We install and maintain water treatment for one customer, a regional water board with several hundred shallow ponds that run short of oxygen in summer.
We need a floating microbubble aerator that our crews can move from pond to pond, about 40 a year.

1. Circulate at least 50 m³/h and mix in up to 30 L/min of air, as bubbles of 50 µm or less, released at least 0.7 m below the surface.
2. Run from our shore panel: 110 V single phase, 1.1 kW, 20 A slow fuse, 30 mA earth-leakage trip. Our rubber cable, 3 × 2.5 mm² and 12 mm outside, is the only line to shore.
3. The air must be set and read by hand from a boat. Allow for 20 N on the control.
4. Work in 1.4 m of water. Stay within 1.25 m across for the customer's gates, 1.4 m high when packed for our van, and 80 kg.
5. Carry 20 kg of weed and wet leaves, spread over the float. A holed float must not sink.
6. Take our three mooring ropes, each pulling sideways with up to 200 N. Their hooks need an eye of at least 20 mm.
7. Any electrics under water to IP68. Motor housing and frame must be earthed, under 0.1 ohm at 25 A.
8. No finger may reach a moving part, inlet and outlet included (ISO 13857).
9. The water is fresh, with leaves and silt, and brackish at a few sites. We plan one service visit a year, two at brackish sites, with hand tools. Wearing parts should come from the trade.
10. Aim for a build cost under 3,000 euros at this volume, with no more than 10,000 euros of tooling in all.

**Design reasoning**

## What the pond and the panel fix

The panel gives 1.1 kW, which I take as the motor's output; the buyer must confirm that. At a two-pole motor's 3,450 rpm on 60 Hz (361 rad/s) that is 1,100 / 361 = 3.05 N m. Air released 0.84 m down needs 0.08 bar of suction, or 0.11 bar with a check valve in the line. The float carries 70 kg, and 90 kg with weed. Ropes pull sideways at 200 N, and a hand pushes the air control with 20 N.

## Four choices that settle the layout

| Question | Option | At the brief's limits | Result |
|---|---|---|---|
| Bubbles | Pressurise the water, then release it | All 50 m³/h at 4 bar is 5.6 kW; treating only a part needs a second pump | Over the supply, or two machines |
| | Compressor and porous stones | Little power, but it doesn't circulate 50 m³/h | Needs a second machine |
| | Rotor that pumps water, sucks air and shears it | One motor, no blower | Chosen |
| Motor | Dry, on the float | A 20 mm shaft, 0.85 m between bearings, whirls near 3,290 rpm | Too close to running speed |
| | Submerged, directly on the rotor | Short shaft, water-cooled | Chosen |
| Suspension | Rigid column | Foot caught on the bed, 200 N on a rope: 220 N m into the hull | Loads the hull far more than hanging does |
| | One line | Nothing holds the motor's 3 N m | Winds up the cable |
| | Three spread chains | Swings free, resists twist | Chosen |
| Float | Rotationally moulded | A closed mould for 40 a year | Strains the tooling budget |
| | Formed trough with a welded deck | One open tool and a foaming jig | Chosen |

## A ring that floats when holed

The ring is 1,100 mm across and 120 mm high, with a 350 mm well. Its water plane is about 0.82 m², so 90 kg sink it 110 mm even if the submerged unit's own buoyancy is ignored. At 70 kg it draws about 73 mm. Closed-cell foam fills the shell: some 87 L, and the submerged unit displaces about 10 more and the shell's own plastic 11, against 90 kg with weed.

Three steel posts tie deck and floor together. Each has an M10 eye on top for a chain and one below for a rope. A 200 N side pull at the far end of the lower eye, 40 mm from its collar, bends its thread core with 150 MPa, under the 210 MPa or so at which 304 yields. Ropes tug, so the eye must be tightened until its collar can't lift. The post's 16 mm end then presses on the 4 mm floor with some 284 N, or 284 / (16 × 4) = 4.4 MPa; pipe-grade HDPE bears 8 for 50 years at 20 °C.

## Three chains against the motor's twist

The chains run from a 155 mm radius at the deck to 84 mm at the cage, over 218 mm of height. With about 38 kg of submerged weight (an estimate), they resist twist with 373 × 0.084 × 0.155 / 0.218 = 22 N m times the sine of the angle. Rated torque turns the unit about 8 degrees; parallel chains would allow 15. Each cage eye is rated for 140 kg, twice the whole platform.

The upper shackles would saw at the deck's edge, so each lies on a bent stainless wear plate. A rubber fender on the air pipe, 80 mm across, meets the well before the pipe's fittings do.

## Shearing air at 16.6 m/s

The impeller's disc is 92 mm across. Five swept vanes below it pump water; ten radial vanes, 4 mm high, sit above. Water turning with these from 30 to 46 mm radius would build ½ × 1,000 × (16.6² − 10.8²) Pa = 0.79 bar, against the 0.11 needed. Air in the vanes lowers that, so suction must be tested.

Both streams leave through 24 slots in a shear ring, 0.75 mm from the disc. I estimate 61 m³/h, and at most 1.0 kW at the shaft however the screen fouls.

For slots of up to 8 mm, ISO 13857 asks 20 mm to the disc. A shear ring as wide as the motor, 132 mm, would give just that, with nothing left for the disc's play. So it is 134 mm outside: 21 − 0.75 = 20.25 mm remain even with the disc against its bore. The slots are milled 7.8 mm wide, which leaves the cutter 0.2 mm. The intake screen has 4 mm slots, so whatever passes it also clears the outlets. At 50 m³/h the water enters the screen at 0.45 m/s.

Axially, a shim on the shaft sets the gap over the air vanes to 0.6 to 0.7 mm. Even 0.79 bar over the whole disc lifts the rotor with only 530 N. Two 6204 bearings take that (one alone for 18,000 h: 12.7 kN rated, 0.82 kN equivalent); a 6203 above floats under a wave spring.

## Keeping water out and earth connected

A double mechanical seal runs in an oil chamber, O-rings close the housing joints, and resin seals the cable's cores in the gland. Joint faces stay unpainted, and serrated washers carry the earth through nuts and tie rods.

The stator is shrunk into the motor tube. Impeller and shear ring are tempered to only 32 HRC, because the anodes can charge harder steel with hydrogen. Two anodes hold 0.87 kg × 2,000 Ah/kg × 0.85 = 1,480 Ah, two years at an assumed 80 mA.

## Pieces made forty at a time

| Pieces | Material | Process and what it asks |
|---|---|---|
| Hull | HDPE | Vacuum formed; 3° draft, rounded corners |
| Deck | HDPE | Routed; overhangs the hull's rims to cover scatter |
| Foot ring | HDPE | Routed; holes let a key through to the foot plate's screws |
| Foam core | PU foam | Foamed in the clamped shell |
| Oil chamber, bearing plates, top cover | Cast iron | Sand cast; draft, machined joints, paint where wet |
| Motor tube, air chamber, suction cover, posts, rods, risers | 304 | Turned |
| Rings, foot plate, wear and backing plates, retainer, brackets, screen | 304 | Laser cut; some bent or rolled |
| Shaft, shear ring | 420 | Turned, milled, tempered, ground |
| Impeller | 420 | Investment cast for its curved vanes |
| Bush | Phosphor bronze | Turned |
| Mast, meter tube | PVC | Sawn pipe |
| Top socket; foam plugs | PVC; HDPE | Turned |
| Anchor gaskets | EPDM | Cut from sheet |

The cost aim decides for iron over stainless in the four sand castings, and for a bought stator and rotor set. Bearings, seal, chain, fittings, anodes and flow meter are also bought.

## Air line and cable

Stainless pipe rises from the head through a check valve to a union at deck level. Above it a PVC mast carries a flow meter for 4 to 40 L/min with a needle valve, its top 0.61 m above the deck. The mast comes off at the union for the van.

The cable is clamped on the top ring, so that its pull stays off the gland. It rises through the well and is coiled round the anchors before it leaves for shore.

## Building and opening it

The rotor goes into the lower bearing plate, then come seal and oil chamber, then the tube with its stator. The finished motor drops into the cage from above, and the mixing head is built up from below. Float, chains and mast come last.

For cleaning, three screws, reached through the foot ring, release the foot plate with its screen. The anodes unbolt from the mount ring.

## Check against the brief

| Need | Verdict |
|---|---|
| 50 m³/h, 30 L/min, 50 µm | To be tested; is the panel on 60 Hz? 50 Hz would leave 61 × 5/6 = 51 m³/h |
| Release 0.7 m down | Met: 0.84 m at the top of the slots |
| Panel and cable | Not shown: the estimated 1.0 kW comes within a tenth of the motor's 1.1; current under load to be tested, and the vanes cut back if it passes 15 A |
| Air set from a boat, 20 N | Setting met: knob 0.39 m in from the rim and 0.47 m up; 23 MPa in the mast, the weakest piece, of some 50. Reading not shown: an estimated 0.4 bar of suction at the ball would make the scale show 1 / √0.6 = 1.3 times the flow, so the valve must sit behind it |
| 1.4 m of water | Met: 1.21 m when loaded |
| 1.25 m across, 1.4 m packed, 80 kg | Met: 1.10 m, 1.27 m, 70 kg |
| 20 kg of weed; holed float | Met: 110 mm draught of 120 at most; foam, unit and shell carry a holed float |
| Ropes | Met for 25 mm eyes and a steady pull, 150 MPa of 210; tightening torque against fatigue to be worked out |
| IP68, earth under 0.1 ohm | To be tested on each unit |
| Fingers | Met: 4 mm slots at the inlet, 40 mm from the vanes where 2 are asked; 7.8 mm slots at the outlets, 20.25 mm from the disc at worst |
| Service visits | Anodes and bearings last by calculation; seal and brackish sites to be tested, with 316 for 304 if it pits. Wearing parts partly missed: bearings, seal and anodes are trade parts; impeller, shear ring and bush aren't. They are shaped for this head: will you take them as spares made with each year's batch? |
| Build cost, tooling | Not costed; formed hull, iron castings and trade parts serve it, but quotes are needed before release |

Three more weak spots remain. The unbraced mast breaks at about 44 N, above water and clear of the motor. A hand can pull harder, so this stays open: the mast must be braced or made of steel. The meter's threads are set in epoxy, so meter and mast are replaced together: will the buyer take that? Ashore, the platform can tip. The unit's 50 kg lie 0.5 m up, and the float's 20 kg hang on the cage eyes, 1 m up: together (50 × 0.5 + 20 × 1) / 70 = 0.64 m, say 0.65. On the 190 mm foot plate alone it would tip at 8 degrees, so a 400 mm ring of HDPE is screwed under the plate: 0.2 / 0.65 makes 17 degrees. Crews could stand it on banks of up to one in five, 11 degrees, and would have to lay it down on steeper ones; the buyer has yet to agree.

The ring weighs 1.6 kg. With it the pieces come to 67.7 kg, coiled cable and oil to about 2.3: 70 kg in all. HDPE floats, so the ring takes nothing from the 87 + 10 + 11 − 90 = 18 kg of lift that a holed float has left.

The questions to the buyer, spares included, are open; release of the model below waits for the answers, the quotes and the changes to mast and meter.

design.py (build123d, millimetres) builds the pieces and their assembly, and ends with product, the parts list, where each made piece names the folder of its shop programs. Its other words: bodies: what moves as one, the first standing still; joins: how the copies of a body hold; joints: a tree, each at 0 in the pose drawn; holds_by: the pair that keeps a setting, or hand, or load; flexible: thin and springy; stops: copies that meet at the end of a range; cables: drawn only; order: each copy with the way it comes from, and how far; show: about six seconds of the product at work; stands: false if it is held, hung or bolted down; mounted: what a wall, door or bench holds; slack: loose by nature, but captive; yearly: how many are made in a year; spec: the ratings, loads, sizes and flows of such a product; drives: what moves each axis; unit: two parts of one bought reducer or screw; tolerances: datums, sizes and fits that matter, by piece. Part 1 of 3:

FILE: design.py
"""Floating microbubble aerator: a ring float, three chains, and a submerged motor whose rotor draws air down a pipe and shears it."""
from math import acos, asin, atan2, cos, degrees, hypot, radians, sin, tan

from build123d import *


# Metric threads: pitch, tap drill, clearance hole; ISO 7089 washers: bore, outside, thickness
THREAD = {4: (0.7, 3.3, 4.5), 5: (0.8, 4.2, 5.5), 6: (1, 5, 6.6), 8: (1.25, 6.8, 9), 10: (1.5, 8.5, 11), 12: (1.75, 10.2, 13.5)}
WASHER = {6: (6.4, 12, 1.6), 8: (8.4, 16, 1.6), 12: (13, 24, 2.5)}
TIP_ROOM = 3  # pitches of drilled hole under a thread
EDGE = 0.5  # broken edge of turned pieces
LEAD_IN = 1  # chamfer of bores and spigots
RING_LEAD_ANGLE = 20  # lead-in of a bore that an O-ring enters
SLIDE_FIT = 0.1  # play of a spigot in its register

# Float
FLOAT_D, WELL_D = 1100, 350
DECK_Z = 1220  # above the foot of the unit
FLOAT_H = 120
DECK_T, DECK_ROUND = 6, 3
RIM_OVERHANG, WELL_OVERHANG = 4, 2  # the deck lies flat on the hull's rims and is welded from below; it covers 0.5 % of scatter in their shrinkage
HULL_WALL, HULL_DRAFT, HULL_CORNER, WELL_CORNER = 5, 3, 20, 12  # the mean wall: the floor forms thicker, the well thinner
GASKET_SEAT_D, GASKET_SEAT_T = 34, 4  # under each anchor the floor is faced to this thickness, measured from its tool side
HULL_H = FLOAT_H - DECK_T
HULL_Z = DECK_Z - FLOAT_H
GASKET_SEAT_Z = HULL_WALL - GASKET_SEAT_T
FILL_R, FILL_D, FILL_ANGLES = 400, 20, (60, 240)  # filling and vent hole for the foam
FILL_HEAD_D, FILL_HEAD_H = 32, 3

# Anchors: a DIN 580 M10 eye bolt for the chain on top of each post
ANCHOR_R, ANCHOR_ANGLES = 210, (0, 120, 240)
EYE = EYE_M, EYE_D, EYE_BORE, EYE_COLLAR, EYE_SHANK = 10, 45, 25, 25, 17
EYE_TAP = 20
POST_D, POST_END_D, POST_HOLE = 20, 16, 17  # a second eye under each post takes a mooring rope
BACKING_L, BACKING_W, BACKING_T, BACKING_CORNER, BACKING_NOSE = 70, 60, 3, 10, 14
GASKET_T, GASKET_SET, GASKET_BORE = 4, 3.2, 15  # EPDM, squeezed by a fifth and stretched over the post
BIG_WASHER = (10.5, 30, 2.5)  # ISO 7093 M10
WEAR_T, WEAR_W, WEAR_BACK, WEAR_REACH, WEAR_DROP, WEAR_BEND, WEAR_CORNER = 3, 36, 18, 40, 22, 5, 5  # a wear plate under each eye keeps the shackle off the deck's edge
POST_L = FLOAT_H - GASKET_SEAT_Z + 2 * GASKET_SET
POST_Z = HULL_Z + GASKET_SEAT_Z - GASKET_SET
POST_LOW = GASKET_SET + GASKET_SEAT_T + BACKING_T
POST_HIGH = POST_L - GASKET_SET - DECK_T - BACKING_T
EYE_LIFT = GASKET_SET + WEAR_T

# Cage
CAGE_D, RING_T, RING_BORE = 190, 6, 134
FOOT_T, FOOT_SCREW_L, FOOT_SINK = 10, 25, 0.2  # the screws of foot plate and foot ring are sunk
FOOT_RING_D, FOOT_RING_BORE, FOOT_RING_T, FOOT_RING_PASS, FOOT_RING_ANGLES = 400, 130, 15, 20, (60, 180, 300)  # ashore the platform stands on this ring and tips at 17 degrees
ROD_D, ROD_L, ROD_R, ROD_HOLE, ROD_TAP = 16, 951, 84, 16.2, 18
ROD_NECK_D, ROD_NECK_L, ROD_NECK_HOLE = 12, 5.7, 12.2  # locates the top ring
ROD_PIN_D, ROD_PIN_L = 4, 22  # each rod hangs in the mount ring on this pin until it is welded
CAGE_EYE = ROD_M, CAGE_EYE_D, CAGE_EYE_BORE, CAGE_EYE_COLLAR, CAGE_EYE_SHANK = 8, 36, 20, 20, 13  # DIN 580 M8, 140 kg each; the motor's cover passes between them
SUNK_HEAD_D = 2.24 * ROD_M  # ISO 10642
FOOT_SINK_D = SUNK_HEAD_D + 2 * FOOT_SINK
FOOT_TOP = FOOT_RING_T + FOOT_T
TOP_RING_Z = FOOT_TOP + ROD_L
MOUNT_Z = 375  # top of the mount ring; the heights in motor and head count from it
ROD_PIN_Z = MOUNT_Z + ROD_PIN_D / 2 - FOOT_TOP
DRAIN_D, DRAIN_R, DRAIN_ANGLES = 5, 55, range(30, 360, 60)
# Two anodes of aluminium-zinc-indium, 0.87 kg in all, hold 1480 Ah: two years of the 80 mA that 0.8 m2 of bare stainless draw at most in pond water.
# They are changed every year, when the screen is cleaned, and every half year in brackish water
ANODE_D, ANODE_L, ANODE_M, ANODE_STUD, ANODE_COLLAR_D, ANODE_COLLAR_H, ANODE_R, ANODE_ANGLES = 26, 300, 8, 20, 16, 3, 81, (160, 340)

# Chains: DIN 763 5 x 35, with a long 6 mm D shackle at each end
LINK_WIRE, LINK_PITCH, LINK_W, LINKS = 5, 35, 20, 5
SHACKLE_WIRE, SHACKLE_GAP, SHACKLE_INSIDE, SHACKLE_BOSS = 6, 12, 48, 13
NOSE_R = WEAR_BEND + WEAR_T
NOSE_IN, NOSE_DOWN = WEAR_REACH - NOSE_R, EYE_D / 2 + NOSE_R
SHACKLE_DIP = degrees(atan2(NOSE_DOWN, NOSE_IN) - asin((NOSE_R + SHACKLE_WIRE / 2 + 0.1) / hypot(NOSE_IN, NOSE_DOWN)))  # the upper shackle lies on the wear plate's nose
SPARE_AT, SPARE_RISE, SPARE_LINKS, SPARE_SIDES = 17, 25, 2, (-1, 1, 1)  # each chain's spare tail lies on the coil, hung on the shackle's leg
SHACKLE_L = SHACKLE_INSIDE + SHACKLE_WIRE
SHACKLE_LEG = (SHACKLE_GAP + SHACKLE_WIRE) / 2
BOW_OUT, LOWER_BOW_OUT = ((bore - SHACKLE_WIRE) / 2 - 0.1 for bore in (EYE_BORE, CAGE_EYE_BORE))
EYE_Z = DECK_Z + EYE_LIFT + EYE_D / 2
CAGE_EYE_Z = TOP_RING_Z + RING_T + CAGE_EYE_D / 2
PIN_R = ANCHOR_R - (BOW_OUT + SHACKLE_L) * cos(radians(SHACKLE_DIP))
PIN_Z = EYE_Z - (BOW_OUT + SHACKLE_L) * sin(radians(SHACKLE_DIP))
CHAIN_LEAN = degrees(atan2(PIN_R - ROD_R, PIN_Z - CAGE_EYE_Z))
CHAIN_SPAN = hypot(PIN_R - ROD_R, PIN_Z - CAGE_EYE_Z) - LOWER_BOW_OUT - SHACKLE_L
LINK_PLAY = (LINKS * LINK_PITCH - SHACKLE_WIRE - CHAIN_SPAN) / (LINKS + 1)
BOW_R = ROD_R + LOWER_BOW_OUT * sin(radians(CHAIN_LEAN))
BOW_Z = CAGE_EYE_Z + LOWER_BOW_OUT * cos(radians(CHAIN_LEAN))
LOWER_PIN_R = BOW_R + SHACKLE_L * sin(radians(CHAIN_LEAN))
LOWER_PIN_Z = BOW_Z + SHACKLE_L * cos(radians(CHAIN_LEAN))

# Motor housing. The castings are painted only where they get wet. Joint faces, nut seats and all inside stay bare, so that the joints close metal on metal,
# with contact grease: they set the impeller's height and carry the earth. A top coat then covers the seams and the tie nuts
BODY_D, EAR_R, EAR_W, EAR_FILLET, EAR_ANGLES = 132, 75, 20, 5, (45, 135, 225, 315)
CAST_DRAFT, POCKET_DRAFT, CAST_FILLET = 1, 2, 4
CORD, GROOVE_W, GROOVE_DEPTH, GROOVE_AT = 3, 4, 2.3, 3  # O-rings of 3 mm cord, squeezed 23 %
SPIGOT_L, UPPER_SPIGOT_L = 10, 18  # the long one is guided by the tube before the upper bearing enters
SMALL_REGISTER, MID_REGISTER, BIG_REGISTER = 94, 117, 121
TIE_M, TIE_L, TIE_IN, TIE_TAP, MOUNT_SCREW_L = 8, 285, 14, 17, 20
TIE_WASHER = (8.4, 15, 0.8)  # DIN 6798 A: it bites into the upper plate, so that the rods earth the oil chamber, the head and the cage
# Filled upright to the port's lip, 0.22 L of oil stand 7 mm over the upper seal face, under a quarter of air; ribs keep the oil from swirling away from it
OIL_H, OIL_FLOOR, OIL_D = 72, 8, 100
BAFFLES, BAFFLE_R, BAFFLE_T, BAFFLE_H, BAFFLE_FILLET = 4, 24, 9, 28, 3
OIL_PLUG_M, OIL_PLUG_PITCH, OIL_PLUG_Z, OIL_SPOT_D, OIL_SPOT_R, OIL_WASHER_T = 12, 1.5, 52, 20, 63, 1.5  # DIN 908
LOWER_FLANGE, LOWER_TOP, BOSS_D, BOSS_L = 12, 23, 56, 32
TUBE_L = 222
UPPER_FLANGE, RECESS_IN, RECESS_OUT, RECESS_TOP = 20, 54, 98, 14
COVER_D, COVER_H, COVER_FLANGE, COVER_WALL, COVER_ROOF, COVER_BORE = 130, 145, 10, 7, 12, 90
COVER_COLLAR_D, COVER_FOOT, DOME_DRAFT = 107, 12.5, 1.5
PRY_W, PRY_H, PRY_R, PRY_ANGLES = 12, 3, 56, (22, 202)  # two notches for prying the cover off its O-ring
TEST_PLUG_AT = (20, 0)  # the closed motor is leak-tested here
COVER_M, COVER_SCREW_L, COVER_TAP, COVER_ANGLES = 6, 20, 12, (0, 90, 180, 270)
SCREW_R = 59  # circle of the cover's and the head's screws
LOWER_Z = OIL_H
TUBE_Z = LOWER_Z + LOWER_FLANGE
UPPER_Z = TUBE_Z + TUBE_L
COVER_Z = UPPER_Z + UPPER_FLANGE
PLATFORM_Z = COVER_Z + SPIGOT_L

# Bearings (bore, outside, width, outside of the inner ring) and the EN 12756 seal
LOWER_BEARING, UPPER_BEARING = (20, 47, 14, 28.6), (17, 40, 12, 24.4)
BEARING_PLAY, BEARING_GRIP = 0.01, 0.01  # H7 housings, k5 journals
LOWER_RELIEF_D, UPPER_RELIEF_D, RELIEF_H, UPPER_RELIEF_H, SHAFT_HOLE = 40, 30, 4, 2, 24
WAVE_H, CREEP_CORD, CREEP_GROOVE_W, CREEP_GROOVE_D = 2, 2, 2.7, 43.2  # an O-ring keeps the floating outer ring from turning
RETAINER_D, RETAINER_T, RETAINER_SLOT = 94, 3, 29
RETAINER_M, RETAINER_R, RETAINER_SCREW_L, RETAINER_TAP, RETAINER_ANGLES = 5, 40, 12, 11, (60, 180, 300)
SEAT_D, SEAT_BORE, SEAT_H, SEAT_DEPTH, SEAL_D = 35, 21, 8, 7, 33
CUP_WALL, CUP_FLOOR, BELLOWS_D, BELLOWS_END, RUBBER_GRIP = 2, 1.5, 24, 4, 1  # cups and bellows are squeezed by a fifth
# DIN 988 shims (bore, outside), picked at assembly. One under the outer rings lets them stand 0.05 to 0.1 proud, so that the retainer nips them;
# one fills the room between inner rings and circlip; one on the shaft's shoulder sets the impeller
POCKET_SHIM, CLIP_SHIM, HUB_SHIM, SHIM_T, BEARING_NIP = (37, 47), (20, 28), (14, 20), 0.5, 0.1
BEARING_TOP = LOWER_Z + LOWER_TOP + BEARING_NIP
BEARING_Z = BEARING_TOP - 2 * LOWER_BEARING[2]
SHIM_Z = BEARING_Z - SHIM_T
UPPER_BEARING_Z = UPPER_Z - UPPER_SPIGOT_L
UPPER_POCKET = UPPER_BEARING[2] + WAVE_H - UPPER_SPIGOT_L
CREEP_Z = UPPER_BEARING[2] / 2 - UPPER_SPIGOT_L
SEAL_Z = OIL_FLOOR - SEAT_DEPTH + SEAT_H
SEAL_L = LOWER_Z - BOSS_L + SEAT_DEPTH - SEAT_H - SEAL_Z

# Stator and rotor of a two-pole 1.1 kW motor
STATOR_D, STATOR_BORE, STACK_L, STACK_Z, STATOR_GRIP = 120, 67, 110, 138, 0.15  # an h7 core in an H7 seat: the stainless tube grows more than the core, and still grips at the cut-out's 130 C
STATOR_SLOTS, SLOT_R, SLOT_L, SLOT_W = 24, 41.5, 13, 6
WINDING_IN, WINDING_OUT, WINDING_H = 70, 104, 30
TAG_R, TAG_ANGLE, TAG_D, TAG_H, TAG_IN = 56, 45, 4, 12, 6  # the stator comes with its earth lead crimped in a tag that is brazed into the core; the core earths the tube that is shrunk on it
AIR_GAP, ROTOR_BORE, ROTOR_GRIP, ROTOR_BARS, BAR_R, BAR_D, END_RING_H, END_RING_BORE = 0.4, 24, 0.05, 18, 28, 6, 12, 42

# Mixing head
CHAMBER_H, CHAMBER_FLOOR, PILOT_L = 44, 12, 2
AIR_HOLE_D, AIR_HOLE_RINGS = 3, ((20, 8), (26, 16))
PORT_Z, PORT_D, PORT_DRILL, PORT_PITCH, PORT_SPOT_D, PORT_SPOT_R = -21, 20.955, 19, 1.814, 30, 64  # G1/2
BUSH_D, BUSH_BORE, BUSH_GRIP, BUSH_FLANGE_D, BUSH_FLANGE_H = 26, 20.5, 0.07, 32, 3  # the shaft clears it with both registers off centre
# At 3450 rpm the water vanes move 61 m3/h against 3.2 m for 0.54 kW. As the screen fouls, they take 0.86 kW at most (at 38 m3/h), and with air vanes, disc and seals
# 1.0 kW, so no flow overloads the motor. The air vanes run at 16.6 m/s along the shear ring and pull 0.5 bar at the air holes
IMPELLER_D, HUB_D, HUB_L, HUB_BORE, TIP_GAP = 92, 26, 36, 14, 0.75
FACE_GAP = 0.75  # over and under the vanes; the upper gap is shimmed to 0.6 to 0.7 by feeler gauge with the shaft pushed up, as the suction lifts it
HUB_RECESS_D, HUB_RECESS_L, HUB_EDGE = 20.4, 4, 0.3  # takes the shaft's shoulder; upside down the impeller stands proud, and the head won't close
DISC_T, VANE_TIP_D, VANE_H, VANE_T, VANES, VANE_ROOT = 4, 78, 28, 3, 5, 0.8
VANE_LINE = ((20, 0), (30, 45), (38, 75))  # radius and angle along a water vane, which starts at 24 degrees and ends blunt at 18
AIR_VANES, AIR_VANE_IN = 10, 30
OUTLET_PLACES, OUTLET_W, OUTLET_CORNER = 28, 7.8, 1  # ISO 13857: a slot of up to 8 mm, 20 mm from the disc
SHEAR_D = 134  # leaves 20.25 mm even with the disc against its bore
SHEAR_BAND, BAND_BORE, BAND_FILLET = 5, 86, 1  # the band doesn't pass the disc, so the ring goes on one way only
EYE_THROAT, BELL_R, SUCTION_T = 62, 16, 12
HEAD_M, HEAD_SCREW_L, HEAD_TAP, CHAMBER_SCREWS = 6, 110, 14, (45, 135, 225, 315)
SHEAR_BORE = IMPELLER_D + 2 * TIP_GAP
SHEAR_H = SHEAR_BAND + HUB_L + 2 * FACE_GAP + PILOT_L
IMPELLER_Z = -CHAMBER_H - FACE_GAP - HUB_L
SHEAR_Z = PILOT_L - CHAMBER_H - SHEAR_H
SUCTION_Z = SHEAR_Z - SUCTION_T

# Shaft with a DIN 6885 key and a DIN 471 circlip
SHAFT_END, SHAFT_TOP = -100, UPPER_BEARING_Z + UPPER_BEARING[2] + 0.5
NUT_M, NUT_RELIEF_D, NUT_RELIEF_L = 12, 9.4, 3  # tightened to 40 N m, the nut presses the hub on the shoulder with 190 MPa
HUB_PLAY, SEAL_SEAT_D, COLLAR_D, NECK_D = 0.03, 19.97, 27, 22
CLIP_GROOVE_D, CLIP_GROOVE_W, CLIP_T = 19, 1.3, 1.2
KEY_W, KEY_L, KEY_DEPTH, KEYWAY_TOP = 5, 22, 3, 9.3
SHOULDER_RELIEF_D, SHOULDER_RELIEF_L = 13.5, 1.3  # lets the shim lie flat on the shoulder
CLIP_Z = SHIM_Z - CLIP_T
SHOULDER_Z = IMPELLER_Z + HUB_L - HUB_RECESS_L + SHIM_T
KEY_Z = (IMPELLER_Z + SHOULDER_Z) / 2
HUB_SEAT_Z = IMPELLER_Z + FACE_GAP

# Intake screen
SCREEN_BORE, SCREEN_T, SCREEN_GAP, SCREEN_SEAM = 136, 1.5, 2.5, 0.4
SCREEN_H = MOUNT_Z + SHEAR_Z - SCREEN_GAP - FOOT_TOP
SCREEN_COLUMNS, SCREEN_ROWS, SCREEN_SLOT_W, SCREEN_SLOT_L, SCREEN_ROW_PITCH, SCREEN_FIRST_ROW = 36, 4, 4, 54, 62, 38
SCREEN_TAB_W, SCREEN_TAB_L, SCREEN_TAB_HOLE, SCREEN_TAB_ANGLES = 7.5, 8, 8, (45, 135, 225, 315)  # the tabs centre it in the foot plate, and only they are welded
SCREEN_R = (SCREEN_BORE + SCREEN_T) / 2

# Under the cover
CAPACITOR_AT, CAPACITOR_D, CAPACITOR_H, CAPACITOR_M, CAPACITOR_STUD, CAPACITOR_TAP, CAPACITOR_LEAD_Y = (12, 0), 50, 100, 8, 10, 12, 4
BLOCK_AT, BLOCK_W, BLOCK_L, BLOCK_H, BLOCK_FOOT = (-26, 0), 22, 30, 18, 4
BLOCK_M, BLOCK_SCREW_Y, BLOCK_SCREW_L = 4, 20, 10
BLOCK_SOCKETS, BLOCK_CLAMPS, WIRE_IN = ((2.5, -7), (2.5, 7)), ((-7.5, -4), (-7.5, 4)), 5  # mains and motor plug; the capacitor's two leads
PLUG_D, PLUG_FLAT, PLUG_H, PLUG_IN, POLE_R, POLE_ANGLES = 12, 5, 20, 8, 3, (0, 120, 240)  # live, neutral, auxiliary; the plug passes the leads' hole
# The cable's earth and the stator's each have a screw of their own in the bare platform: serrated washer, lug, spring washer, head
EARTH_AT, EARTH_TURNS = ((0, -34), (21, 30)), (180, -30)
EARTH_M, EARTH_SCREW_L, LUG_T, LUG_REACH = 5, 10, 1, 10
LOCK_WASHER, SPRING_WASHER = (5.3, 10, 0.6), (5.3, 11, 1.2)
SMALL_TAP = 9
LEAD_HOLE_AT, LEAD_HOLE_D = (0, 35), 14
GROMMET_LEAD_R, GROMMET_GRIP, GROMMET_L, GROMMET_LIP = 3.5, 1.6, 17, 1  # squeezed by a ninth, it closes on each lead: the second barrier before the winding
GROMMET_ANGLES = (225, 135, 45, 315)  # live, neutral, auxiliary, earth
GLAND_AT, GLAND_M, GLAND_PITCH, GLAND_DRILL, GLAND_THREAD_L, GLAND_H = (-22, 0), 25, 1.5, 23.5, 10, 48
POT_D, POT_TOP, SHEATH_Z, POT_CORE_R = 19, 24, 16, 4  # the sheath ends in resin, and each core is bared and tinned there, so that no water wicks in
PROTECTOR_ANGLE, PROTECTOR_R, PROTECTOR_SIZE = 135, 42, (10, 20, 5)
CORE_D, LEAD_D = 3, 2.5

# Air line. The mast of JIS VP13 pipe stands free from the union, above the water, and comes off there for transport; 20 N at the meter's knob stress it with 23 MPa.
PIPE_D, PIPE_BORE, PIPE_R, PIPE_ANGLE, CEMENT = 18, 13, 112, 285, 0.1
SOCKET_D, SOCKET_L, SOCKET_DEPTH, MAST_L = 24, 61, 25, 425
SOCKET_NECK_D, SOCKET_NECK_L = 17, 6
METER_TUBE_D, METER_TUBE_BORE, METER_TUBE_L, SMALL_SOCKET_DEPTH = 12, 9, 134, 15
UNION_D, UNION_L = 44, 26
FITTING_DEPTH, ELBOW_STOP, ELBOW_BORE, PORT_THREAD_L, VALVE_D, VALVE_L = 18, 10, 11, 15, 30, 34
RISER_D, RISER_BORE, RISER_L = 17.2, 12.6, 388  # up to the union it is stainless 3/8 pipe
RISER_THREAD, RISER_PITCH, RISER_THREAD_L, RISER_NECK_L, RISER_IN, RISER_ROOM = 16.66, 1.337, 12.5, 15, 11, 2  # G3/8, with thread sealant
FENDER_D, FENDER_BORE, FENDER_L, FENDER_ROUND, FENDER_UNDER = 80, 16.5, 40, 8, 16  # it meets the well at 4 degrees of swing, a degree before the union would
ELBOW_REACH = PIPE_R - PORT_SPOT_R - 2  # its taper thread seals on PTFE tape and stops short of the spot face
BRACKET_T, BRACKET_BEND, BRACKET_W, BRACKET_FOOT, BRACKET_H, BRACKET_CORNER = 4, 5, 46, 28, 44, 4
CLAMP_M, CLAMP_Z, CLAMP_SCREW_L, BRACKET_SCREW_IN, BRACKET_SCREW_L = 6, 28, 50, 19, 12
BRACKET_HOLE = 8.5  # lets the bracket be set to the pipe
CLAMP_L, CLAMP_W, CLAMP_H, CLAMP_GAP, CLAMP_Y, CLAMP_PLATE_T = 42, 30, 33, 0.6, 13, 3  # DIN 3015 group 2
GRIP_L, GRIP_H, GRIP_Y, GRIP_SCREW_L, GRIP_R, GRIP_ANGLE = 34, 27, 10, 40, 82, 330  # a DIN 3015 group 1 clamp on the top ring takes the cable's pull and sway off the gland
HEAD_ANGLES = [(PIPE_ANGLE + angle) % 360 for angle in CHAMBER_SCREWS]
OUTLET_ANGLES = [(HEAD_ANGLES[0] + 360 * k / OUTLET_PLACES) % 360 for k in range(OUTLET_PLACES) if k % (OUTLET_PLACES // len(HEAD_ANGLES))]
BRACKET_R = PIPE_R - CLAMP_H / 2
RISER_Z = MOUNT_Z + PORT_Z + ELBOW_STOP + RISER_ROOM
VALVE_Z = RISER_Z + RISER_L
UNION_Z = VALVE_Z + VALVE_L + RISER_L
SOCKET_Z = UNION_Z + UNION_L + MAST_L - SOCKET_DEPTH
METER_TUBE_Z = SOCKET_Z + SOCKET_L - SMALL_SOCKET_DEPTH

# Flow meter with G1/4 ports. It hangs by its head on a stainless nipple, whose threads are set in epoxy with the meter plumb.
# 20 N at the knob put 16 MPa on the nipple, 9 on the ports' flanks and 0.8 on the epoxy.
METER_W, METER_DEPTH, METER_L, METER_OFF, METER_ANGLE = 34, 35, 152, 40, 222
METER_INLET, METER_OUTLET = 14, 116
METER_PORT_D, METER_PORT_PITCH, METER_PORT_L = 13.16, 1.337, 11  # G1/4
NIPPLE_IN, NIPPLE_BORE, NIPPLE_AF, NIPPLE_HEX_L = 10, 7, 17, 4
METER_ELBOW_D, METER_LEG_D, METER_NECK_D, METER_NECK_L = 18, 20, 15, 6
METER_MOUNTS, METER_MOUNT_D, METER_MOUNT_L = (32, 98), 5, 6  # holes in its back for a panel
KNOB_D, KNOB_L, KNOB_OUT = 17, 11, 24
TICKS, TICK_PITCH = 13, 6
METER_HEAD_L, METER_SEAM = 30, 0.6
BORE_X, BALL_D, BALL_Z, BALL_TRAVEL, METER_PLUG_L, METER_BORE_TOP = 2, 6, 33, 72, 14, 10.2
NEEDLE_PITCH, NEEDLE_TURNS, NEEDLE_SEAT_X, NEEDLE_SEAT_D = 0.5, 3, -3, 3
METER_ELBOW_Z = METER_TUBE_Z + METER_TUBE_L + ELBOW_STOP
METER_Z = METER_ELBOW_Z - METER_OUTLET
METER_LEG_L = METER_OFF - METER_DEPTH / 2 - NIPPLE_HEX_L

# Cable coil, from the lowest turn: radius and height behind the anchors, then distance and height of the back, left and front side
CABLE_D, COIL_BEND = 12, 62
COIL = (
    ((240, 6), (154, 6), (168, 6), (170, 6)),
    ((252, 6), (166, 6), (191, 6), (194, 6)),
    ((252, 18), (168, 18), (192, 18), (182, 6)),
    ((240, 18), (155, 18), (172, 18), (176, 17)),
    ((240, 30), (154, 30), (154, 28), (188, 17)),
    ((252, 30), (166, 30), (182, 28), (183, 28)),
)
COIL_EXIT = ((250, 0, 41), (205, 95, 38), (110, 160, 32), (-10, 205, 18), (-140, 226, 10), (-296, 137, 12), (-426, 49, 12), (-545, -42, 9), (-618, -155, -30), (-645, -230, -90))


def section(points):
    """A half section through the axis, from (radius, z) corners; a third number rounds that corner."""
    with BuildSketch(Plane.XZ) as sketch:
        Polygon(*[p[:2] for p in points], align=None)
        for p in points:
            if len(p) > 2:
                fillet(sketch.vertices().sort_by_distance((p[0], p[1], 0))[0], p[2])
    return sketch.sketch


def ring_section(bore, outside, low, high):
    return section([(bore / 2, low), (outside / 2, low), (outside / 2, high), (bore / 2, high)])


def spigot(d, root, tip):
    """Corners of a spigot with its O-ring groove and lead-in, from its root to its tip."""
    way = 1 if tip > root else -1
    r, floor = (d - SLIDE_FIT) / 2, d / 2 - GROOVE_DEPTH
    near, far = root + way * GROOVE_AT, root + way * (GROOVE_AT + GROOVE_W)
    return [(r, root), (r, near), (floor, near), (floor, far), (r, far), (r, tip - way * LEAD_IN), (r - LEAD_IN, tip)]


def mouth(d, at, bottom, lead=LEAD_IN):
    """Corners of a bore with its lead-in, from its mouth to its bottom."""
    way = 1 if bottom > at else -1
    return [(d / 2 + lead, at), (d / 2, at + way * lead), (d / 2, bottom)]


def register(d, at, bottom):
    """Corners of a bore that an O-ring enters, from its mouth to its bottom."""
    way = 1 if bottom > at else -1
    return [(d / 2 + LEAD_IN, at), (d / 2, at + way * LEAD_IN / tan(radians(RING_LEAD_ANGLE))), (d / 2, bottom)]


def drilled_depth(size, depth):
    return depth + TIP_ROOM * THREAD[size][0]


def tapped(size, depth):
    """The room of a blind tapped hole that goes down from the origin."""
    core, floor = THREAD[size][1] / 2, drilled_depth(size, depth)
    with BuildPart() as hole:
        revolve(section([(0, 0), (size / 2, 0), (size / 2, -depth), (core, -depth), (core, -floor), (0, -floor - core * tan(radians(20)))]), Axis.Z)
    return hole.part


def polar(r, angle):
    return r * cos(radians(angle)), r * sin(radians(angle))


def circle_of(r, angles, z=0, flip=False):
    return [Pos(*polar(r, a), z) * Rot(180 if flip else 0, 0, 0) for a in angles]


def round_planes(r, angles):
    """Upright planes round the axis that face outward."""
    return [Plane(Rot(0, 0, angle) * Plane.YZ.offset(r).location) for angle in angles]


def eared(z):
    """Outline of the iron castings, with four ears for the tie rods."""
    with BuildSketch(Plane.XY.offset(z)) as outline:
        Circle(BODY_D / 2)
        for angle in EAR_ANGLES[:2]:
            SlotCenterToCenter(2 * EAR_R, EAR_W, rotation=angle)
        fillet([v for v in outline.vertices() if abs(hypot(v.X, v.Y) - BODY_D / 2) < 0.01 and min(abs(v.X), abs(v.Y)) > 1], EAR_FILLET)
    return outline.sketch


def bracket_screws():
    """Where a pipe bracket is screwed to a ring."""
    return [tuple(Vector(BRACKET_R - BRACKET_SCREW_IN, y, 0).rotate(Axis.Z, PIPE_ANGLE))[:2] for y in (-CLAMP_Y, CLAMP_Y)]


def grip_screws():
    """Where the cable's clamp is screwed to the top ring."""
    return [tuple(Vector(GRIP_R, y, 0).rotate(Axis.Z, GRIP_ANGLE))[:2] for y in (-GRIP_Y, GRIP_Y)]


# ---------------------------------------------------------------- float

def trough(inset, top):
    """Corners of the hull's skin, inset from its outside, from the rim down and up again to the well."""
    slope, side = tan(radians(HULL_DRAFT)), inset / cos(radians(HULL_DRAFT))
    outer = lambda z: FLOAT_D / 2 - RIM_OVERHANG - side - (HULL_H - z) * slope
    inner = lambda z: WELL_D / 2 + WELL_OVERHANG + side + (HULL_H - z) * slope
    return [(outer(top), top), (outer(inset), inset, HULL_CORNER - inset), (inner(inset), inset, WELL_CORNER - inset), (inner(top), top)]


def make_hull():
    with BuildPart() as hull:
        revolve(section(trough(0, HULL_H) + trough(HULL_WALL, HULL_H)[::-1]), Axis.Z)
        with Locations(*circle_of(ANCHOR_R, ANCHOR_ANGLES)):
            Hole(POST_HOLE / 2, 2 * HULL_WALL)
            Hole(GASKET_SEAT_D / 2, GASKET_SEAT_Z)
        with Locations(*circle_of(FILL_R, FILL_ANGLES)):
            Hole(FILL_D / 2, 2 * HULL_WALL)
    return hull.part


def make_deck():
    with BuildPart() as deck:
        revolve(section([(WELL_D / 2, -DECK_T), (FLOAT_D / 2, -DECK_T), (FLOAT_D / 2, 0, DECK_ROUND), (WELL_D / 2, 0, DECK_ROUND)]), Axis.Z)
        with Locations(*circle_of(ANCHOR_R, ANCHOR_ANGLES)):
            Hole(POST_HOLE / 2)
    return deck.part


def backing_outline():
    with BuildSketch() as outline:
        with Locations((BACKING_L / 2 - BACKING_NOSE, 0)):
            RectangleRounded(BACKING_L, BACKING_W, BACKING_CORNER)
    return outline.sketch


def make_foam_core():
    """Closed-cell polyurethane of 55 g/L, foamed in the clamped shell"""
    with BuildPart() as core:
        revolve(section(trough(HULL_WALL, HULL_H)), Axis.Z)
        with Locations(*circle_of(ANCHOR_R, ANCHOR_ANGLES)):
            Hole(POST_D / 2)
        for z in (HULL_WALL, HULL_H - BACKING_T):
            with BuildSketch(Plane.XY.offset(z)):
                with PolarLocations(ANCHOR_R, len(ANCHOR_ANGLES)):
                    add(backing_outline())
            extrude(amount=BACKING_T, mode=Mode.SUBTRACT)
    return core.part


def make_foam_plug():
    r = FILL_D / 2 - SLIDE_FIT
    with BuildPart() as plug:
        revolve(section([(0, -FILL_HEAD_H), (FILL_HEAD_D / 2, -FILL_HEAD_H), (FILL_HEAD_D / 2, 0), (r, 0), (r, HULL_WALL - LEAD_IN), (r - LEAD_IN, HULL_WALL), (0, HULL_WALL)]), Axis.Z)
    return plug.part


def make_anchor_post():
    end, r = POST_END_D / 2, POST_D / 2
    with BuildPart() as post:
        revolve(section([(0, 0), (end - EDGE, 0), (end, EDGE), (end, POST_LOW), (r, POST_LOW), (r, POST_HIGH), (end, POST_HIGH), (end, POST_L - EDGE), (end - EDGE, POST_L), (0, POST_L)]), Axis.Z)
        with Locations(Pos(0, 0, POST_L), Rot(180, 0, 0)):
            add(tapped(EYE_M, EYE_TAP), mode=Mode.SUBTRACT)
    return post.part


def make_backing_plate():
    with BuildPart() as plate:
        extrude(backing_outline(), BACKING_T)
        Hole(POST_HOLE / 2)
    return plate.part


def make_anchor_gasket():
    with BuildPart() as gasket:
        revolve(ring_section(GASKET_BORE, BIG_WASHER[1], 0, GASKET_T), Axis.Z)
    return gasket.part


def make_wear_plate():
    """It stands in for the eye's washer, and its nose turns down into the well."""
    low = WEAR_T - WEAR_DROP
    with BuildPart() as plate:
        with BuildSketch(Plane.XZ) as side:
            Polygon((WEAR_BACK, 0), (WEAR_BACK, WEAR_T), (-WEAR_REACH, WEAR_T), (-WEAR_REACH, low), (WEAR_T - WEAR_REACH, low), (WEAR_T - WEAR_REACH, 0), align=None)
            fillet(side.vertices().sort_by_distance((-WEAR_REACH, WEAR_T, 0))[0], NOSE_R)
            fillet(side.vertices().sort_by_distance((WEAR_T - WEAR_REACH, 0, 0))[0], WEAR_BEND)
        extrude(amount=WEAR_W / 2, both=True)
        fillet(plate.edges().filter_by(Axis.X).group_by(Axis.Z)[0] + plate.edges().filter_by(Axis.Z).group_by(Axis.X)[-1], WEAR_CORNER)
        Hole(THREAD[EYE_M][2] / 2)
    return plate.part


# ---------------------------------------------------------------- cage

def make_cage_rod():
    r, neck, top = ROD_D / 2, ROD_NECK_D / 2, ROD_L + ROD_NECK_L
    with BuildPart() as rod:
        revolve(section([(0, 0), (r - LEAD_IN, 0), (r, LEAD_IN), (r, ROD_L), (neck, ROD_L), (neck, top - EDGE), (neck - EDGE, top), (0, top)]), Axis.Z)
        with Locations(Pos(0, 0, top), Rot(180, 0, 0)):
            add(tapped(ROD_M, ROD_TAP), mode=Mode.SUBTRACT)
        with Locations(Pos(0, 0, ROD_PIN_Z) * Rot(0, 90, 0)):
            Hole(ROD_PIN_D / 2, ROD_D)
    return rod.part


def make_mount_ring():
    with BuildPart() as ring:
        revolve(ring_section(RING_BORE, CAGE_D, 0, RING_T), Axis.Z)
        with Locations(*circle_of(ROD_R, ANCHOR_ANGLES)):
            Hole(ROD_HOLE / 2)
        with Locations(*circle_of(EAR_R, EAR_ANGLES)):
            Hole(THREAD[TIE_M][2] / 2)
        with Locations(*circle_of(ANODE_R, ANODE_ANGLES)):
            Hole(THREAD[ANODE_M][2] / 2)
        with Locations(*bracket_screws()):
            Hole(CLAMP_M / 2)
    return ring.part


def make_top_ring():
    with BuildPart() as ring:
        revolve(ring_section(RING_BORE, CAGE_D, 0, RING_T), Axis.Z)
        with Locations(*circle_of(ROD_R, ANCHOR_ANGLES)):
            Hole(ROD_NECK_HOLE / 2)
        with Locations(*bracket_screws(), *grip_screws()):
            Hole(CLAMP_M / 2)
    return ring.part


def make_foot_plate():
    with BuildPart() as plate:
        revolve(ring_section(0, CAGE_D, 0, FOOT_T), Axis.Z)
        with Locations(*circle_of(ROD_R, ANCHOR_ANGLES, flip=True)):
            CounterSinkHole(THREAD[ROD_M][2] / 2, FOOT_SINK_D / 2, counter_sink_angle=90)
        with Locations(*circle_of(SCREEN_R, SCREEN_TAB_ANGLES)):
            Hole(SCREEN_TAB_HOLE / 2)
        with Locations(*circle_of(DRAIN_R, DRAIN_ANGLES)):
            Hole(DRAIN_D / 2)
        with Locations(*circle_of(ROD_R, FOOT_RING_ANGLES)):
            Hole(ROD_M / 2)
    return plate.part


def make_foot_ring():
    """It widens the stand ashore; the foot screws are reached through it."""
    with BuildPart() as ring:
        revolve(ring_section(FOOT_RING_BORE, FOOT_RING_D, 0, FOOT_RING_T), Axis.Z)
        with Locations(*circle_of(ROD_R, FOOT_RING_ANGLES, flip=True)):
            CounterSinkHole(THREAD[ROD_M][2] / 2, FOOT_SINK_D / 2, counter_sink_angle=90)
        with Locations(*circle_of(ROD_R, ANCHOR_ANGLES)):
            Hole(FOOT_RING_PASS / 2)
    return ring.part


def make_screen():
    """Rolled sheet with its welded seam on +x; whatever gets through its slots also clears the outlets."""
    with BuildPart() as screen:
        revolve(ring_section(SCREEN_BORE, SCREEN_BORE + 2 * SCREEN_T, -SCREEN_TAB_L, SCREEN_H), Axis.Z)
        with BuildSketch():
            Circle(CAGE_D / 2)
            for angle in SCREEN_TAB_ANGLES[:2]:
                Rectangle(2 * CAGE_D, SCREEN_TAB_W, rotation=angle, mode=Mode.SUBTRACT)
        extrude(amount=-SCREEN_TAB_L, mode=Mode.SUBTRACT)
        Box(SCREEN_BORE, SCREEN_SEAM, SCREEN_H, align=(Align.MIN, Align.CENTER, Align.MIN), mode=Mode.SUBTRACT)
        with BuildSketch(*round_planes(SCREEN_BORE / 2 - SCREEN_T, [(k + 0.5) * 360 / SCREEN_COLUMNS for k in range(SCREEN_COLUMNS)])):
            with Locations(*[(0, SCREEN_FIRST_ROW + row * SCREEN_ROW_PITCH) for row in range(SCREEN_ROWS)]):
                SlotOverall(SCREEN_SLOT_L, SCREEN_SLOT_W, rotation=90)
        extrude(amount=3 * SCREEN_T, mode=Mode.SUBTRACT)
    return screen.part


# ---------------------------------------------------------------- motor

def oil_room(top):
    """The oil chamber's cast hollow, with the ribs that still the oil."""
    spread = lambda z: OIL_D / 2 + (z - OIL_H) * tan(radians(POCKET_DRAFT))
    with BuildPart() as room:
        revolve(section([(0, OIL_FLOOR), (spread(OIL_FLOOR), OIL_FLOOR), (spread(top), top), (0, top)]), Axis.Z)
        with BuildSketch(Plane.XY.offset(OIL_FLOOR)):
            with PolarLocations(OIL_D / 2, BAFFLES, 180 / BAFFLES):
                SlotOverall(OIL_D - 2 * BAFFLE_R, BAFFLE_T)
        extrude(amount=BAFFLE_H, taper=POCKET_DRAFT, mode=Mode.SUBTRACT)
        fillet([edge for edge in room.edges() if edge.center().Z < OIL_FLOOR + BAFFLE_H + 1 and hypot(edge.center().X, edge.center().Y) > OIL_D / 2 - 3 or edge.center().Z < OIL_FLOOR + 0.1], BAFFLE_FILLET)
    return room.part


def make_oil_chamber():
    with BuildPart() as chamber:
        extrude(eared(0), OIL_H, taper=CAST_DRAFT)
        revolve(section([(0, 0), *spigot(SMALL_REGISTER, 0, -SPIGOT_L), (0, -SPIGOT_L)]), Axis.Z)
        add(oil_room(OIL_H), mode=Mode.SUBTRACT)
        revolve(section([(0, OIL_H), *register(MID_REGISTER, OIL_H, OIL_H - SPIGOT_L - 1), (0, OIL_H - SPIGOT_L - 1)]), Axis.Z, mode=Mode.SUBTRACT)
        revolve(section([(0, OIL_FLOOR), *mouth(SEAT_D, OIL_FLOOR, OIL_FLOOR - SEAT_DEPTH), (0, OIL_FLOOR - SEAT_DEPTH)]), Axis.Z, mode=Mode.SUBTRACT)
        Hole(SHAFT_HOLE / 2)
        with Locations(*circle_of(EAR_R, EAR_ANGLES, OIL_H), *circle_of(EAR_R, EAR_ANGLES, flip=True)):
            add(tapped(TIE_M, TIE_TAP), mode=Mode.SUBTRACT)
        with Locations(*circle_of(SCREW_R, HEAD_ANGLES, flip=True)):
            add(tapped(HEAD_M, HEAD_TAP), mode=Mode.SUBTRACT)
        with Locations(Pos(0, OIL_SPOT_R, OIL_PLUG_Z) * Rot(-90, 0, 0)):
            Cylinder(OIL_SPOT_D / 2, OIL_SPOT_D, align=(Align.CENTER, Align.CENTER, Align.MIN), mode=Mode.SUBTRACT)
            Hole(OIL_PLUG_M / 2, OIL_SPOT_D)
    return chamber.part


def make_lower_plate():
    floor = SHIM_Z - LOWER_Z
    with BuildPart() as plate:
        extrude(eared(0), LOWER_FLANGE, taper=CAST_DRAFT)
        revolve(section([(0, LOWER_FLANGE), *spigot(BIG_REGISTER, LOWER_FLANGE, LOWER_TOP), (0, LOWER_TOP)]), Axis.Z)
        revolve(section([(0, 0), *spigot(MID_REGISTER, 0, -SPIGOT_L), (BOSS_D / 2, -SPIGOT_L), (BOSS_D / 2, LEAD_IN - BOSS_L), (BOSS_D / 2 - LEAD_IN, -BOSS_L), (0, -BOSS_L)]), Axis.Z)
        revolve(section([(0, LOWER_TOP), *mouth(LOWER_BEARING[1] + BEARING_PLAY, LOWER_TOP, floor), (LOWER_RELIEF_D / 2, floor), (LOWER_RELIEF_D / 2, floor - RELIEF_H), (0, floor - RELIEF_H)]), Axis.Z, mode=Mode.SUBTRACT)
        revolve(section([(0, -BOSS_L), *mouth(SEAT_D, -BOSS_L, SEAT_DEPTH - BOSS_L), (0, SEAT_DEPTH - BOSS_L)]), Axis.Z, mode=Mode.SUBTRACT)
        Hole(SHAFT_HOLE / 2)
        with Locations(*circle_of(EAR_R, EAR_ANGLES)):
            Hole(THREAD[TIE_M][2] / 2)
        with Locations(*circle_of(RETAINER_R, RETAINER_ANGLES, LOWER_TOP)):
            add(tapped(RETAINER_M, RETAINER_TAP), mode=Mode.SUBTRACT)
    return plate.part


def make_bearing_retainer():
    """A horseshoe that slides in under the rotor and clamps the outer rings: it meets them before its screws draw it onto the plate."""
    with BuildPart() as retainer:
        with BuildSketch():
            Circle(RETAINER_D / 2)
            Circle(LOWER_RELIEF_D / 2, mode=Mode.SUBTRACT)
            Rectangle(RETAINER_D, RETAINER_SLOT, align=(Align.MIN, Align.CENTER), mode=Mode.SUBTRACT)
        extrude(amount=RETAINER_T)
        with Locations(*circle_of(RETAINER_R, RETAINER_ANGLES)):
            Hole(THREAD[RETAINER_M][2] / 2)
    return retainer.part


def tube_inside():
    """Corners of the motor tube's bore from its foot: register, stator seat with its shoulder, upper register."""
    seat, low = (STATOR_D - STATOR_GRIP) / 2, STACK_Z - TUBE_Z
    return [*register(BIG_REGISTER, 0, low - 2), (seat, low), (seat, low + STACK_L), *register(MID_REGISTER, TUBE_L, low + STACK_L)[::-1]]


def make_motor_tube():
    r = BODY_D / 2
    with BuildPart() as tube:
        revolve(section([*tube_inside(), (r - EDGE, TUBE_L), (r, TUBE_L - EDGE), (r, EDGE), (r - EDGE, 0)]), Axis.Z)
    return tube.part


def upper_recess(low):
    """Corners of the cast ring pocket that the leads run in."""
    lean = lambda z: (z + UPPER_SPIGOT_L) * tan(radians(POCKET_DRAFT))
    return [(RECESS_IN / 2 + lean(low), low), (RECESS_IN / 2 + lean(RECESS_TOP), RECESS_TOP, CAST_FILLET), (RECESS_OUT / 2 - lean(RECESS_TOP), RECESS_TOP, CAST_FILLET), (RECESS_OUT / 2 - lean(low), low)]


def platform_taps():
    """Place, thread and depth of the holes for capacitor, terminal block and earth screws."""
    return [(CAPACITOR_AT, CAPACITOR_M, CAPACITOR_TAP), *[(xy, EARTH_M, SMALL_TAP) for xy in EARTH_AT], *[((BLOCK_AT[0], y), BLOCK_M, SMALL_TAP) for y in (-BLOCK_SCREW_Y, BLOCK_SCREW_Y)]]


def make_upper_plate():
    top = UPPER_FLANGE + SPIGOT_L
    with BuildPart() as plate:
        extrude(eared(UPPER_FLANGE), -UPPER_FLANGE, taper=CAST_DRAFT)
        revolve(section([(0, 0), *spigot(MID_REGISTER, 0, -UPPER_SPIGOT_L), (0, -UPPER_SPIGOT_L)]), Axis.Z)
        revolve(section([(0, UPPER_FLANGE), *spigot(SMALL_REGISTER, UPPER_FLANGE, top), (0, top)]), Axis.Z)
        revolve(section(upper_recess(-UPPER_SPIGOT_L)), Axis.Z, mode=Mode.SUBTRACT)
        revolve(section([(0, -UPPER_SPIGOT_L), *mouth(UPPER_BEARING[1] + BEARING_PLAY, -UPPER_SPIGOT_L, UPPER_POCKET), (UPPER_RELIEF_D / 2, UPPER_POCKET), (UPPER_RELIEF_D / 2, UPPER_POCKET + UPPER_RELIEF_H), (0, UPPER_POCKET + UPPER_RELIEF_H)]), Axis.Z, mode=Mode.SUBTRACT)
        revolve(ring_section(0, CREEP_GROOVE_D, CREEP_Z - CREEP_GROOVE_W / 2, CREEP_Z + CREEP_GROOVE_W / 2), Axis.Z, mode=Mode.SUBTRACT)
        with Locations(*circle_of(EAR_R, EAR_ANGLES)):
            Hole(THREAD[TIE_M][2] / 2)
        with Locations(LEAD_HOLE_AT):
            Hole(LEAD_HOLE_D / 2)
        with Locations(*circle_of(SCREW_R, COVER_ANGLES, UPPER_FLANGE)):
            add(tapped(COVER_M, COVER_TAP), mode=Mode.SUBTRACT)
        for at, size, depth in platform_taps():
            with Locations((*at, top)):
                add(tapped(size, depth), mode=Mode.SUBTRACT)
    return plate.part


def dome_r(z, wall):
    """Radius of the cover's dome, inside or one wall further out."""
    return COVER_BORE / 2 + wall - (z - SPIGOT_L) * tan(radians(DOME_DRAFT))


def cover_room(low):
    roof = COVER_H - COVER_ROOF
    return [(0, low), (dome_r(low, 0), low), (dome_r(roof, 0), roof, CAST_FILLET), (0, roof)]


def make_top_cover():
    r = COVER_D / 2
    with BuildPart() as cover:
        revolve(section([(0, 0), (r - EDGE, 0), (r, EDGE), (r, COVER_FOOT), (dome_r(COVER_FOOT, COVER_WALL), COVER_FOOT, CAST_FILLET), (dome_r(COVER_H, COVER_WALL), COVER_H, CAST_FILLET), (0, COVER_H)]), Axis.Z)
        revolve(ring_section(COVER_COLLAR_D, BODY_D + 2, COVER_FLANGE, 2 * COVER_FOOT), Axis.Z, mode=Mode.SUBTRACT)
        revolve(section(cover_room(0)), Axis.Z, mode=Mode.SUBTRACT)
        revolve(section([(0, 0), *register(SMALL_REGISTER, 0, SPIGOT_L + 1), (0, SPIGOT_L + 1)]), Axis.Z, mode=Mode.SUBTRACT)
        with Locations(*circle_of(SCREW_R, COVER_ANGLES)):
            Hole(THREAD[COVER_M][2] / 2)
        with Locations((*GLAND_AT, COVER_H)):
            Hole(GLAND_M / 2, 2 * COVER_ROOF)
        with Locations((*TEST_PLUG_AT, COVER_H)):
            Hole(OIL_PLUG_M / 2, 2 * COVER_ROOF)
        with BuildSketch():
            for angle in PRY_ANGLES:
                with Locations(polar(PRY_R + PRY_W, angle)):
                    SlotOverall(2 * PRY_W, PRY_W, rotation=angle)
        extrude(amount=PRY_H, mode=Mode.SUBTRACT)
    return cover.part


def shaft_steps():
    """Diameter and upper end of each step of the shaft, from the threaded end."""
    return [(NUT_M, HUB_SEAT_Z), (HUB_BORE - HUB_PLAY, SHOULDER_Z), (SEAL_SEAT_D, CLIP_Z), (LOWER_BEARING[0] + BEARING_GRIP, BEARING_TOP),
            (COLLAR_D, STACK_Z), (ROTOR_BORE + ROTOR_GRIP, STACK_Z + STACK_L), (NECK_D, UPPER_BEARING_Z), (UPPER_BEARING[0] + BEARING_GRIP, SHAFT_TOP)]


def shaft_outline():
    """Corners of the shaft, with a lead-in wherever something is pushed on."""
    steps, corners, low = shaft_steps(), [], SHAFT_END
    for k, (d, high) in enumerate(steps):
        below, above = (1.2, EDGE, EDGE, 0, 0, 0, 0, 0)[k], (0, 0, 0, 0, 0, EDGE, 0, EDGE)[k]
        corners += [(d / 2 - below, low), (d / 2, low + below)] if below else [(d / 2, low)]
        corners += [(d / 2, high - above), (d / 2 - above, high)] if above else [(d / 2, high)]
        low = high
    return corners

def make_shaft():
    """Type 420 (1.4021), quenched, tempered and passivated"""
    with BuildPart() as shaft:
        revolve(section([(0, SHAFT_END), *shaft_outline(), (0, SHAFT_TOP)]), Axis.Z)
        revolve(ring_section(NUT_RELIEF_D, COLLAR_D, HUB_SEAT_Z - NUT_RELIEF_L, HUB_SEAT_Z), Axis.Z, mode=Mode.SUBTRACT)
        revolve(ring_section(SHOULDER_RELIEF_D, COLLAR_D, SHOULDER_Z - SHOULDER_RELIEF_L, SHOULDER_Z), Axis.Z, mode=Mode.SUBTRACT)
        revolve(ring_section(CLIP_GROOVE_D, COLLAR_D, CLIP_Z, CLIP_Z + CLIP_GROOVE_W), Axis.Z, mode=Mode.SUBTRACT)
        with BuildSketch(Plane.YZ.offset(HUB_BORE / 2 - KEY_DEPTH)):
            with Locations((0, KEY_Z)):
                SlotOverall(KEY_L, KEY_W, rotation=90)
        extrude(amount=KEY_W, mode=Mode.SUBTRACT)
    return shaft.part


# ---------------------------------------------------------------- mixing head

def air_holes():
    return [polar(r, 360 * (k + 0.5) / count) for r, count in AIR_HOLE_RINGS for k in range(count)]


def make_air_chamber():
    """A cup whose perforated floor lets the air into the eye of the rotor's air vanes."""
    r, pilot, step, floor = BODY_D / 2, (SHEAR_BORE - SLIDE_FIT) / 2, PILOT_L - CHAMBER_H, CHAMBER_FLOOR - CHAMBER_H
    with BuildPart() as chamber:
        revolve(section([(BUSH_D / 2, -CHAMBER_H), (pilot - EDGE, -CHAMBER_H), (pilot, EDGE - CHAMBER_H), (pilot, step), (r - EDGE, step), (r, step + EDGE), (r, -EDGE), (r - EDGE, 0),
                         *register(SMALL_REGISTER, 0, floor), *mouth(BUSH_D, floor, -CHAMBER_H, EDGE)[:2]]), Axis.Z)
        with Locations(*air_holes()):
            Hole(AIR_HOLE_D / 2)
        with Locations(*circle_of(SCREW_R, CHAMBER_SCREWS)):
            Hole(THREAD[HEAD_M][2] / 2)
        with Locations(Pos(PORT_SPOT_R, 0, PORT_Z) * Rot(0, 90, 0)):
            Cylinder(PORT_SPOT_D / 2, PORT_SPOT_D, align=(Align.CENTER, Align.CENTER, Align.MIN), mode=Mode.SUBTRACT)
            Hole(PORT_D / 2, PORT_D)
    return chamber.part


def make_bush():
    r = (BUSH_D + BUSH_GRIP) / 2
    with BuildPart() as bush:
        revolve(section([(r - EDGE, -CHAMBER_FLOOR), (r, EDGE - CHAMBER_FLOOR), (r, 0), (BUSH_FLANGE_D / 2, 0), (BUSH_FLANGE_D / 2, BUSH_FLANGE_H), *mouth(BUSH_BORE, BUSH_FLANGE_H, -CHAMBER_FLOOR, EDGE)]), Axis.Z)
    return bush.part


def impeller_blank(stock=0):
    """Hub and disc, with back-swept water vanes below and radial air vanes above."""
    with BuildPart() as blank:
        revolve(ring_section(0, HUB_D, -stock, HUB_L + stock), Axis.Z)
        revolve(ring_section(0, 1.2 * IMPELLER_D, VANE_H, VANE_H + DISC_T), Axis.Z)
        with BuildSketch(Plane.XY.offset(-stock)):
            with BuildLine(mode=Mode.PRIVATE) as vane:
                ThreePointArc(*[polar(r, angle) for r, angle in VANE_LINE])
            with PolarLocations(0, VANES):
                SlotArc(vane.wire(), VANE_T)
        extrude(amount=VANE_H + stock)
        with BuildSketch(Plane.XY.offset(VANE_H + DISC_T)):
            with PolarLocations(AIR_VANE_IN + IMPELLER_D / 8, AIR_VANES):
                SlotOverall(IMPELLER_D / 4, VANE_T)
        extrude(amount=HUB_L - VANE_H - DISC_T + stock)
        disc = [face for face in blank.faces().filter_by(Plane.XY) if VANE_H - 1 < face.center().Z < VANE_H + DISC_T + 1]
        fillet([edge for face in disc for wire in face.inner_wires() for edge in wire.edges()], VANE_ROOT)
        revolve(section([(0, -HUB_L), (VANE_TIP_D / 2 + stock, -HUB_L), (VANE_TIP_D / 2 + stock, VANE_H), (IMPELLER_D / 2 + stock, VANE_H), (IMPELLER_D / 2 + stock, 2 * HUB_L), (0, 2 * HUB_L)]), Axis.Z, mode=Mode.INTERSECT)
    return blank.part


def hub_inside(bore):
    """Corners of the hub's recess and bore, from its top."""
    return [*mouth(HUB_RECESS_D, HUB_L, HUB_L - HUB_RECESS_L, EDGE), *mouth(bore, HUB_L - HUB_RECESS_L, 0, HUB_EDGE + (HUB_BORE - bore) / 2)]


def make_impeller():
    """CA40, the casting grade of type 420, tempered to 32 HRC, at which the anodes' hydrogen doesn't crack it"""
    with BuildPart() as impeller:
        add(impeller_blank())
        revolve(section([(0, HUB_L), *hub_inside(HUB_BORE), (0, 0)]), Axis.Z, mode=Mode.SUBTRACT)
        Box(KEYWAY_TOP, KEY_W, HUB_L, align=(Align.MIN, Align.CENTER, Align.MIN), mode=Mode.SUBTRACT)
    return impeller.part


def make_shear_ring():
    """Type 420, tempered like the impeller"""
    r = SHEAR_D / 2
    with BuildPart() as ring:
        revolve(section([(r - EDGE, 0), (r, EDGE), (r, SHEAR_H - EDGE), (r - EDGE, SHEAR_H), *mouth(SHEAR_BORE, SHEAR_H, SHEAR_BAND, EDGE)[:2], (SHEAR_BORE / 2, SHEAR_BAND, BAND_FILLET),
                         *mouth(BAND_BORE, 0, SHEAR_BAND, EDGE)[::-1]]), Axis.Z)
        with BuildSketch(*round_planes(IMPELLER_D / 2 - OUTLET_W / 2, OUTLET_ANGLES)):
            with Locations((0, SHEAR_BAND + SHEAR_H / 2)):
                RectangleRounded(OUTLET_W, SHEAR_H, OUTLET_CORNER)
        extrude(amount=BODY_D - IMPELLER_D, mode=Mode.SUBTRACT)
        with Locations(*circle_of(SCREW_R, HEAD_ANGLES)):
            Hole(THREAD[HEAD_M][2] / 2)
    return ring.part


def make_suction_cover():
    r, pilot, top = BODY_D / 2, (BAND_BORE - SLIDE_FIT) / 2, SUCTION_T + SHEAR_BAND
    with BuildPart() as cover:
        revolve(section([(EYE_THROAT / 2, 0, BELL_R), (r - LEAD_IN, 0), (r, LEAD_IN), (r, SUCTION_T - EDGE), (r - EDGE, SUCTION_T), (pilot, SUCTION_T), (pilot, top - EDGE), (pilot - EDGE, top), (EYE_THROAT / 2, top)]), Axis.Z)
        with Locations(*circle_of(SCREW_R, HEAD_ANGLES)):
            Hole(THREAD[HEAD_M][2] / 2)
    return cover.part


# ---------------------------------------------------------------- air line

def make_pipe_bracket():
    """The upright's outer face lies at x = 0."""
    with BuildPart() as bracket:
        with BuildSketch(Plane.XZ) as side:
            Polygon((-BRACKET_FOOT, 0), (0, 0), (0, BRACKET_H), (-BRACKET_T, BRACKET_H), (-BRACKET_T, BRACKET_T), (-BRACKET_FOOT, BRACKET_T), align=None)
            fillet(side.vertices().sort_by_distance((0, 0, 0))[0], BRACKET_BEND + BRACKET_T)
            fillet(side.vertices().sort_by_distance((-BRACKET_T, BRACKET_T, 0))[0], BRACKET_BEND)
        extrude(amount=BRACKET_W / 2, both=True)
        fillet(bracket.edges().filter_by(Axis.X).group_by(Axis.Z)[-1] + bracket.edges().filter_by(Axis.Z).group_by(Axis.X)[0], BRACKET_CORNER)
        with Locations(*[(-BRACKET_SCREW_IN, y) for y in (-CLAMP_Y, CLAMP_Y)]):
            Hole(BRACKET_HOLE / 2)
        with Locations(*[Pos(0, y, CLAMP_Z) * Rot(0, 90, 0) for y in (-CLAMP_Y, CLAMP_Y)]):
            Hole(THREAD[CLAMP_M][2] / 2)
    return bracket.part


def plain_ring(bore, outside, high):
    with BuildPart() as ring:
        revolve(ring_section(bore, outside, 0, high), Axis.Z)
    return ring.part


def riser_end(end, way):
    """Corners of a threaded end of the riser, from its tip."""
    r = RISER_THREAD / 2
    return [(r - LEAD_IN, end), (r, end + way * LEAD_IN), (r, end + way * RISER_NECK_L), (RISER_D / 2, end + way * (RISER_NECK_L + EDGE))]


def make_riser_pipe():
    with BuildPart() as pipe:
        revolve(section([(RISER_BORE / 2, 0), *riser_end(0, 1), *riser_end(RISER_L, -1)[::-1], (RISER_BORE / 2, RISER_L)]), Axis.Z)
    return pipe.part


def make_mast_pipe():
    return plain_ring(PIPE_BORE, PIPE_D, MAST_L)


def make_meter_tube():
    return plain_ring(METER_TUBE_BORE, METER_TUBE_D, METER_TUBE_L)
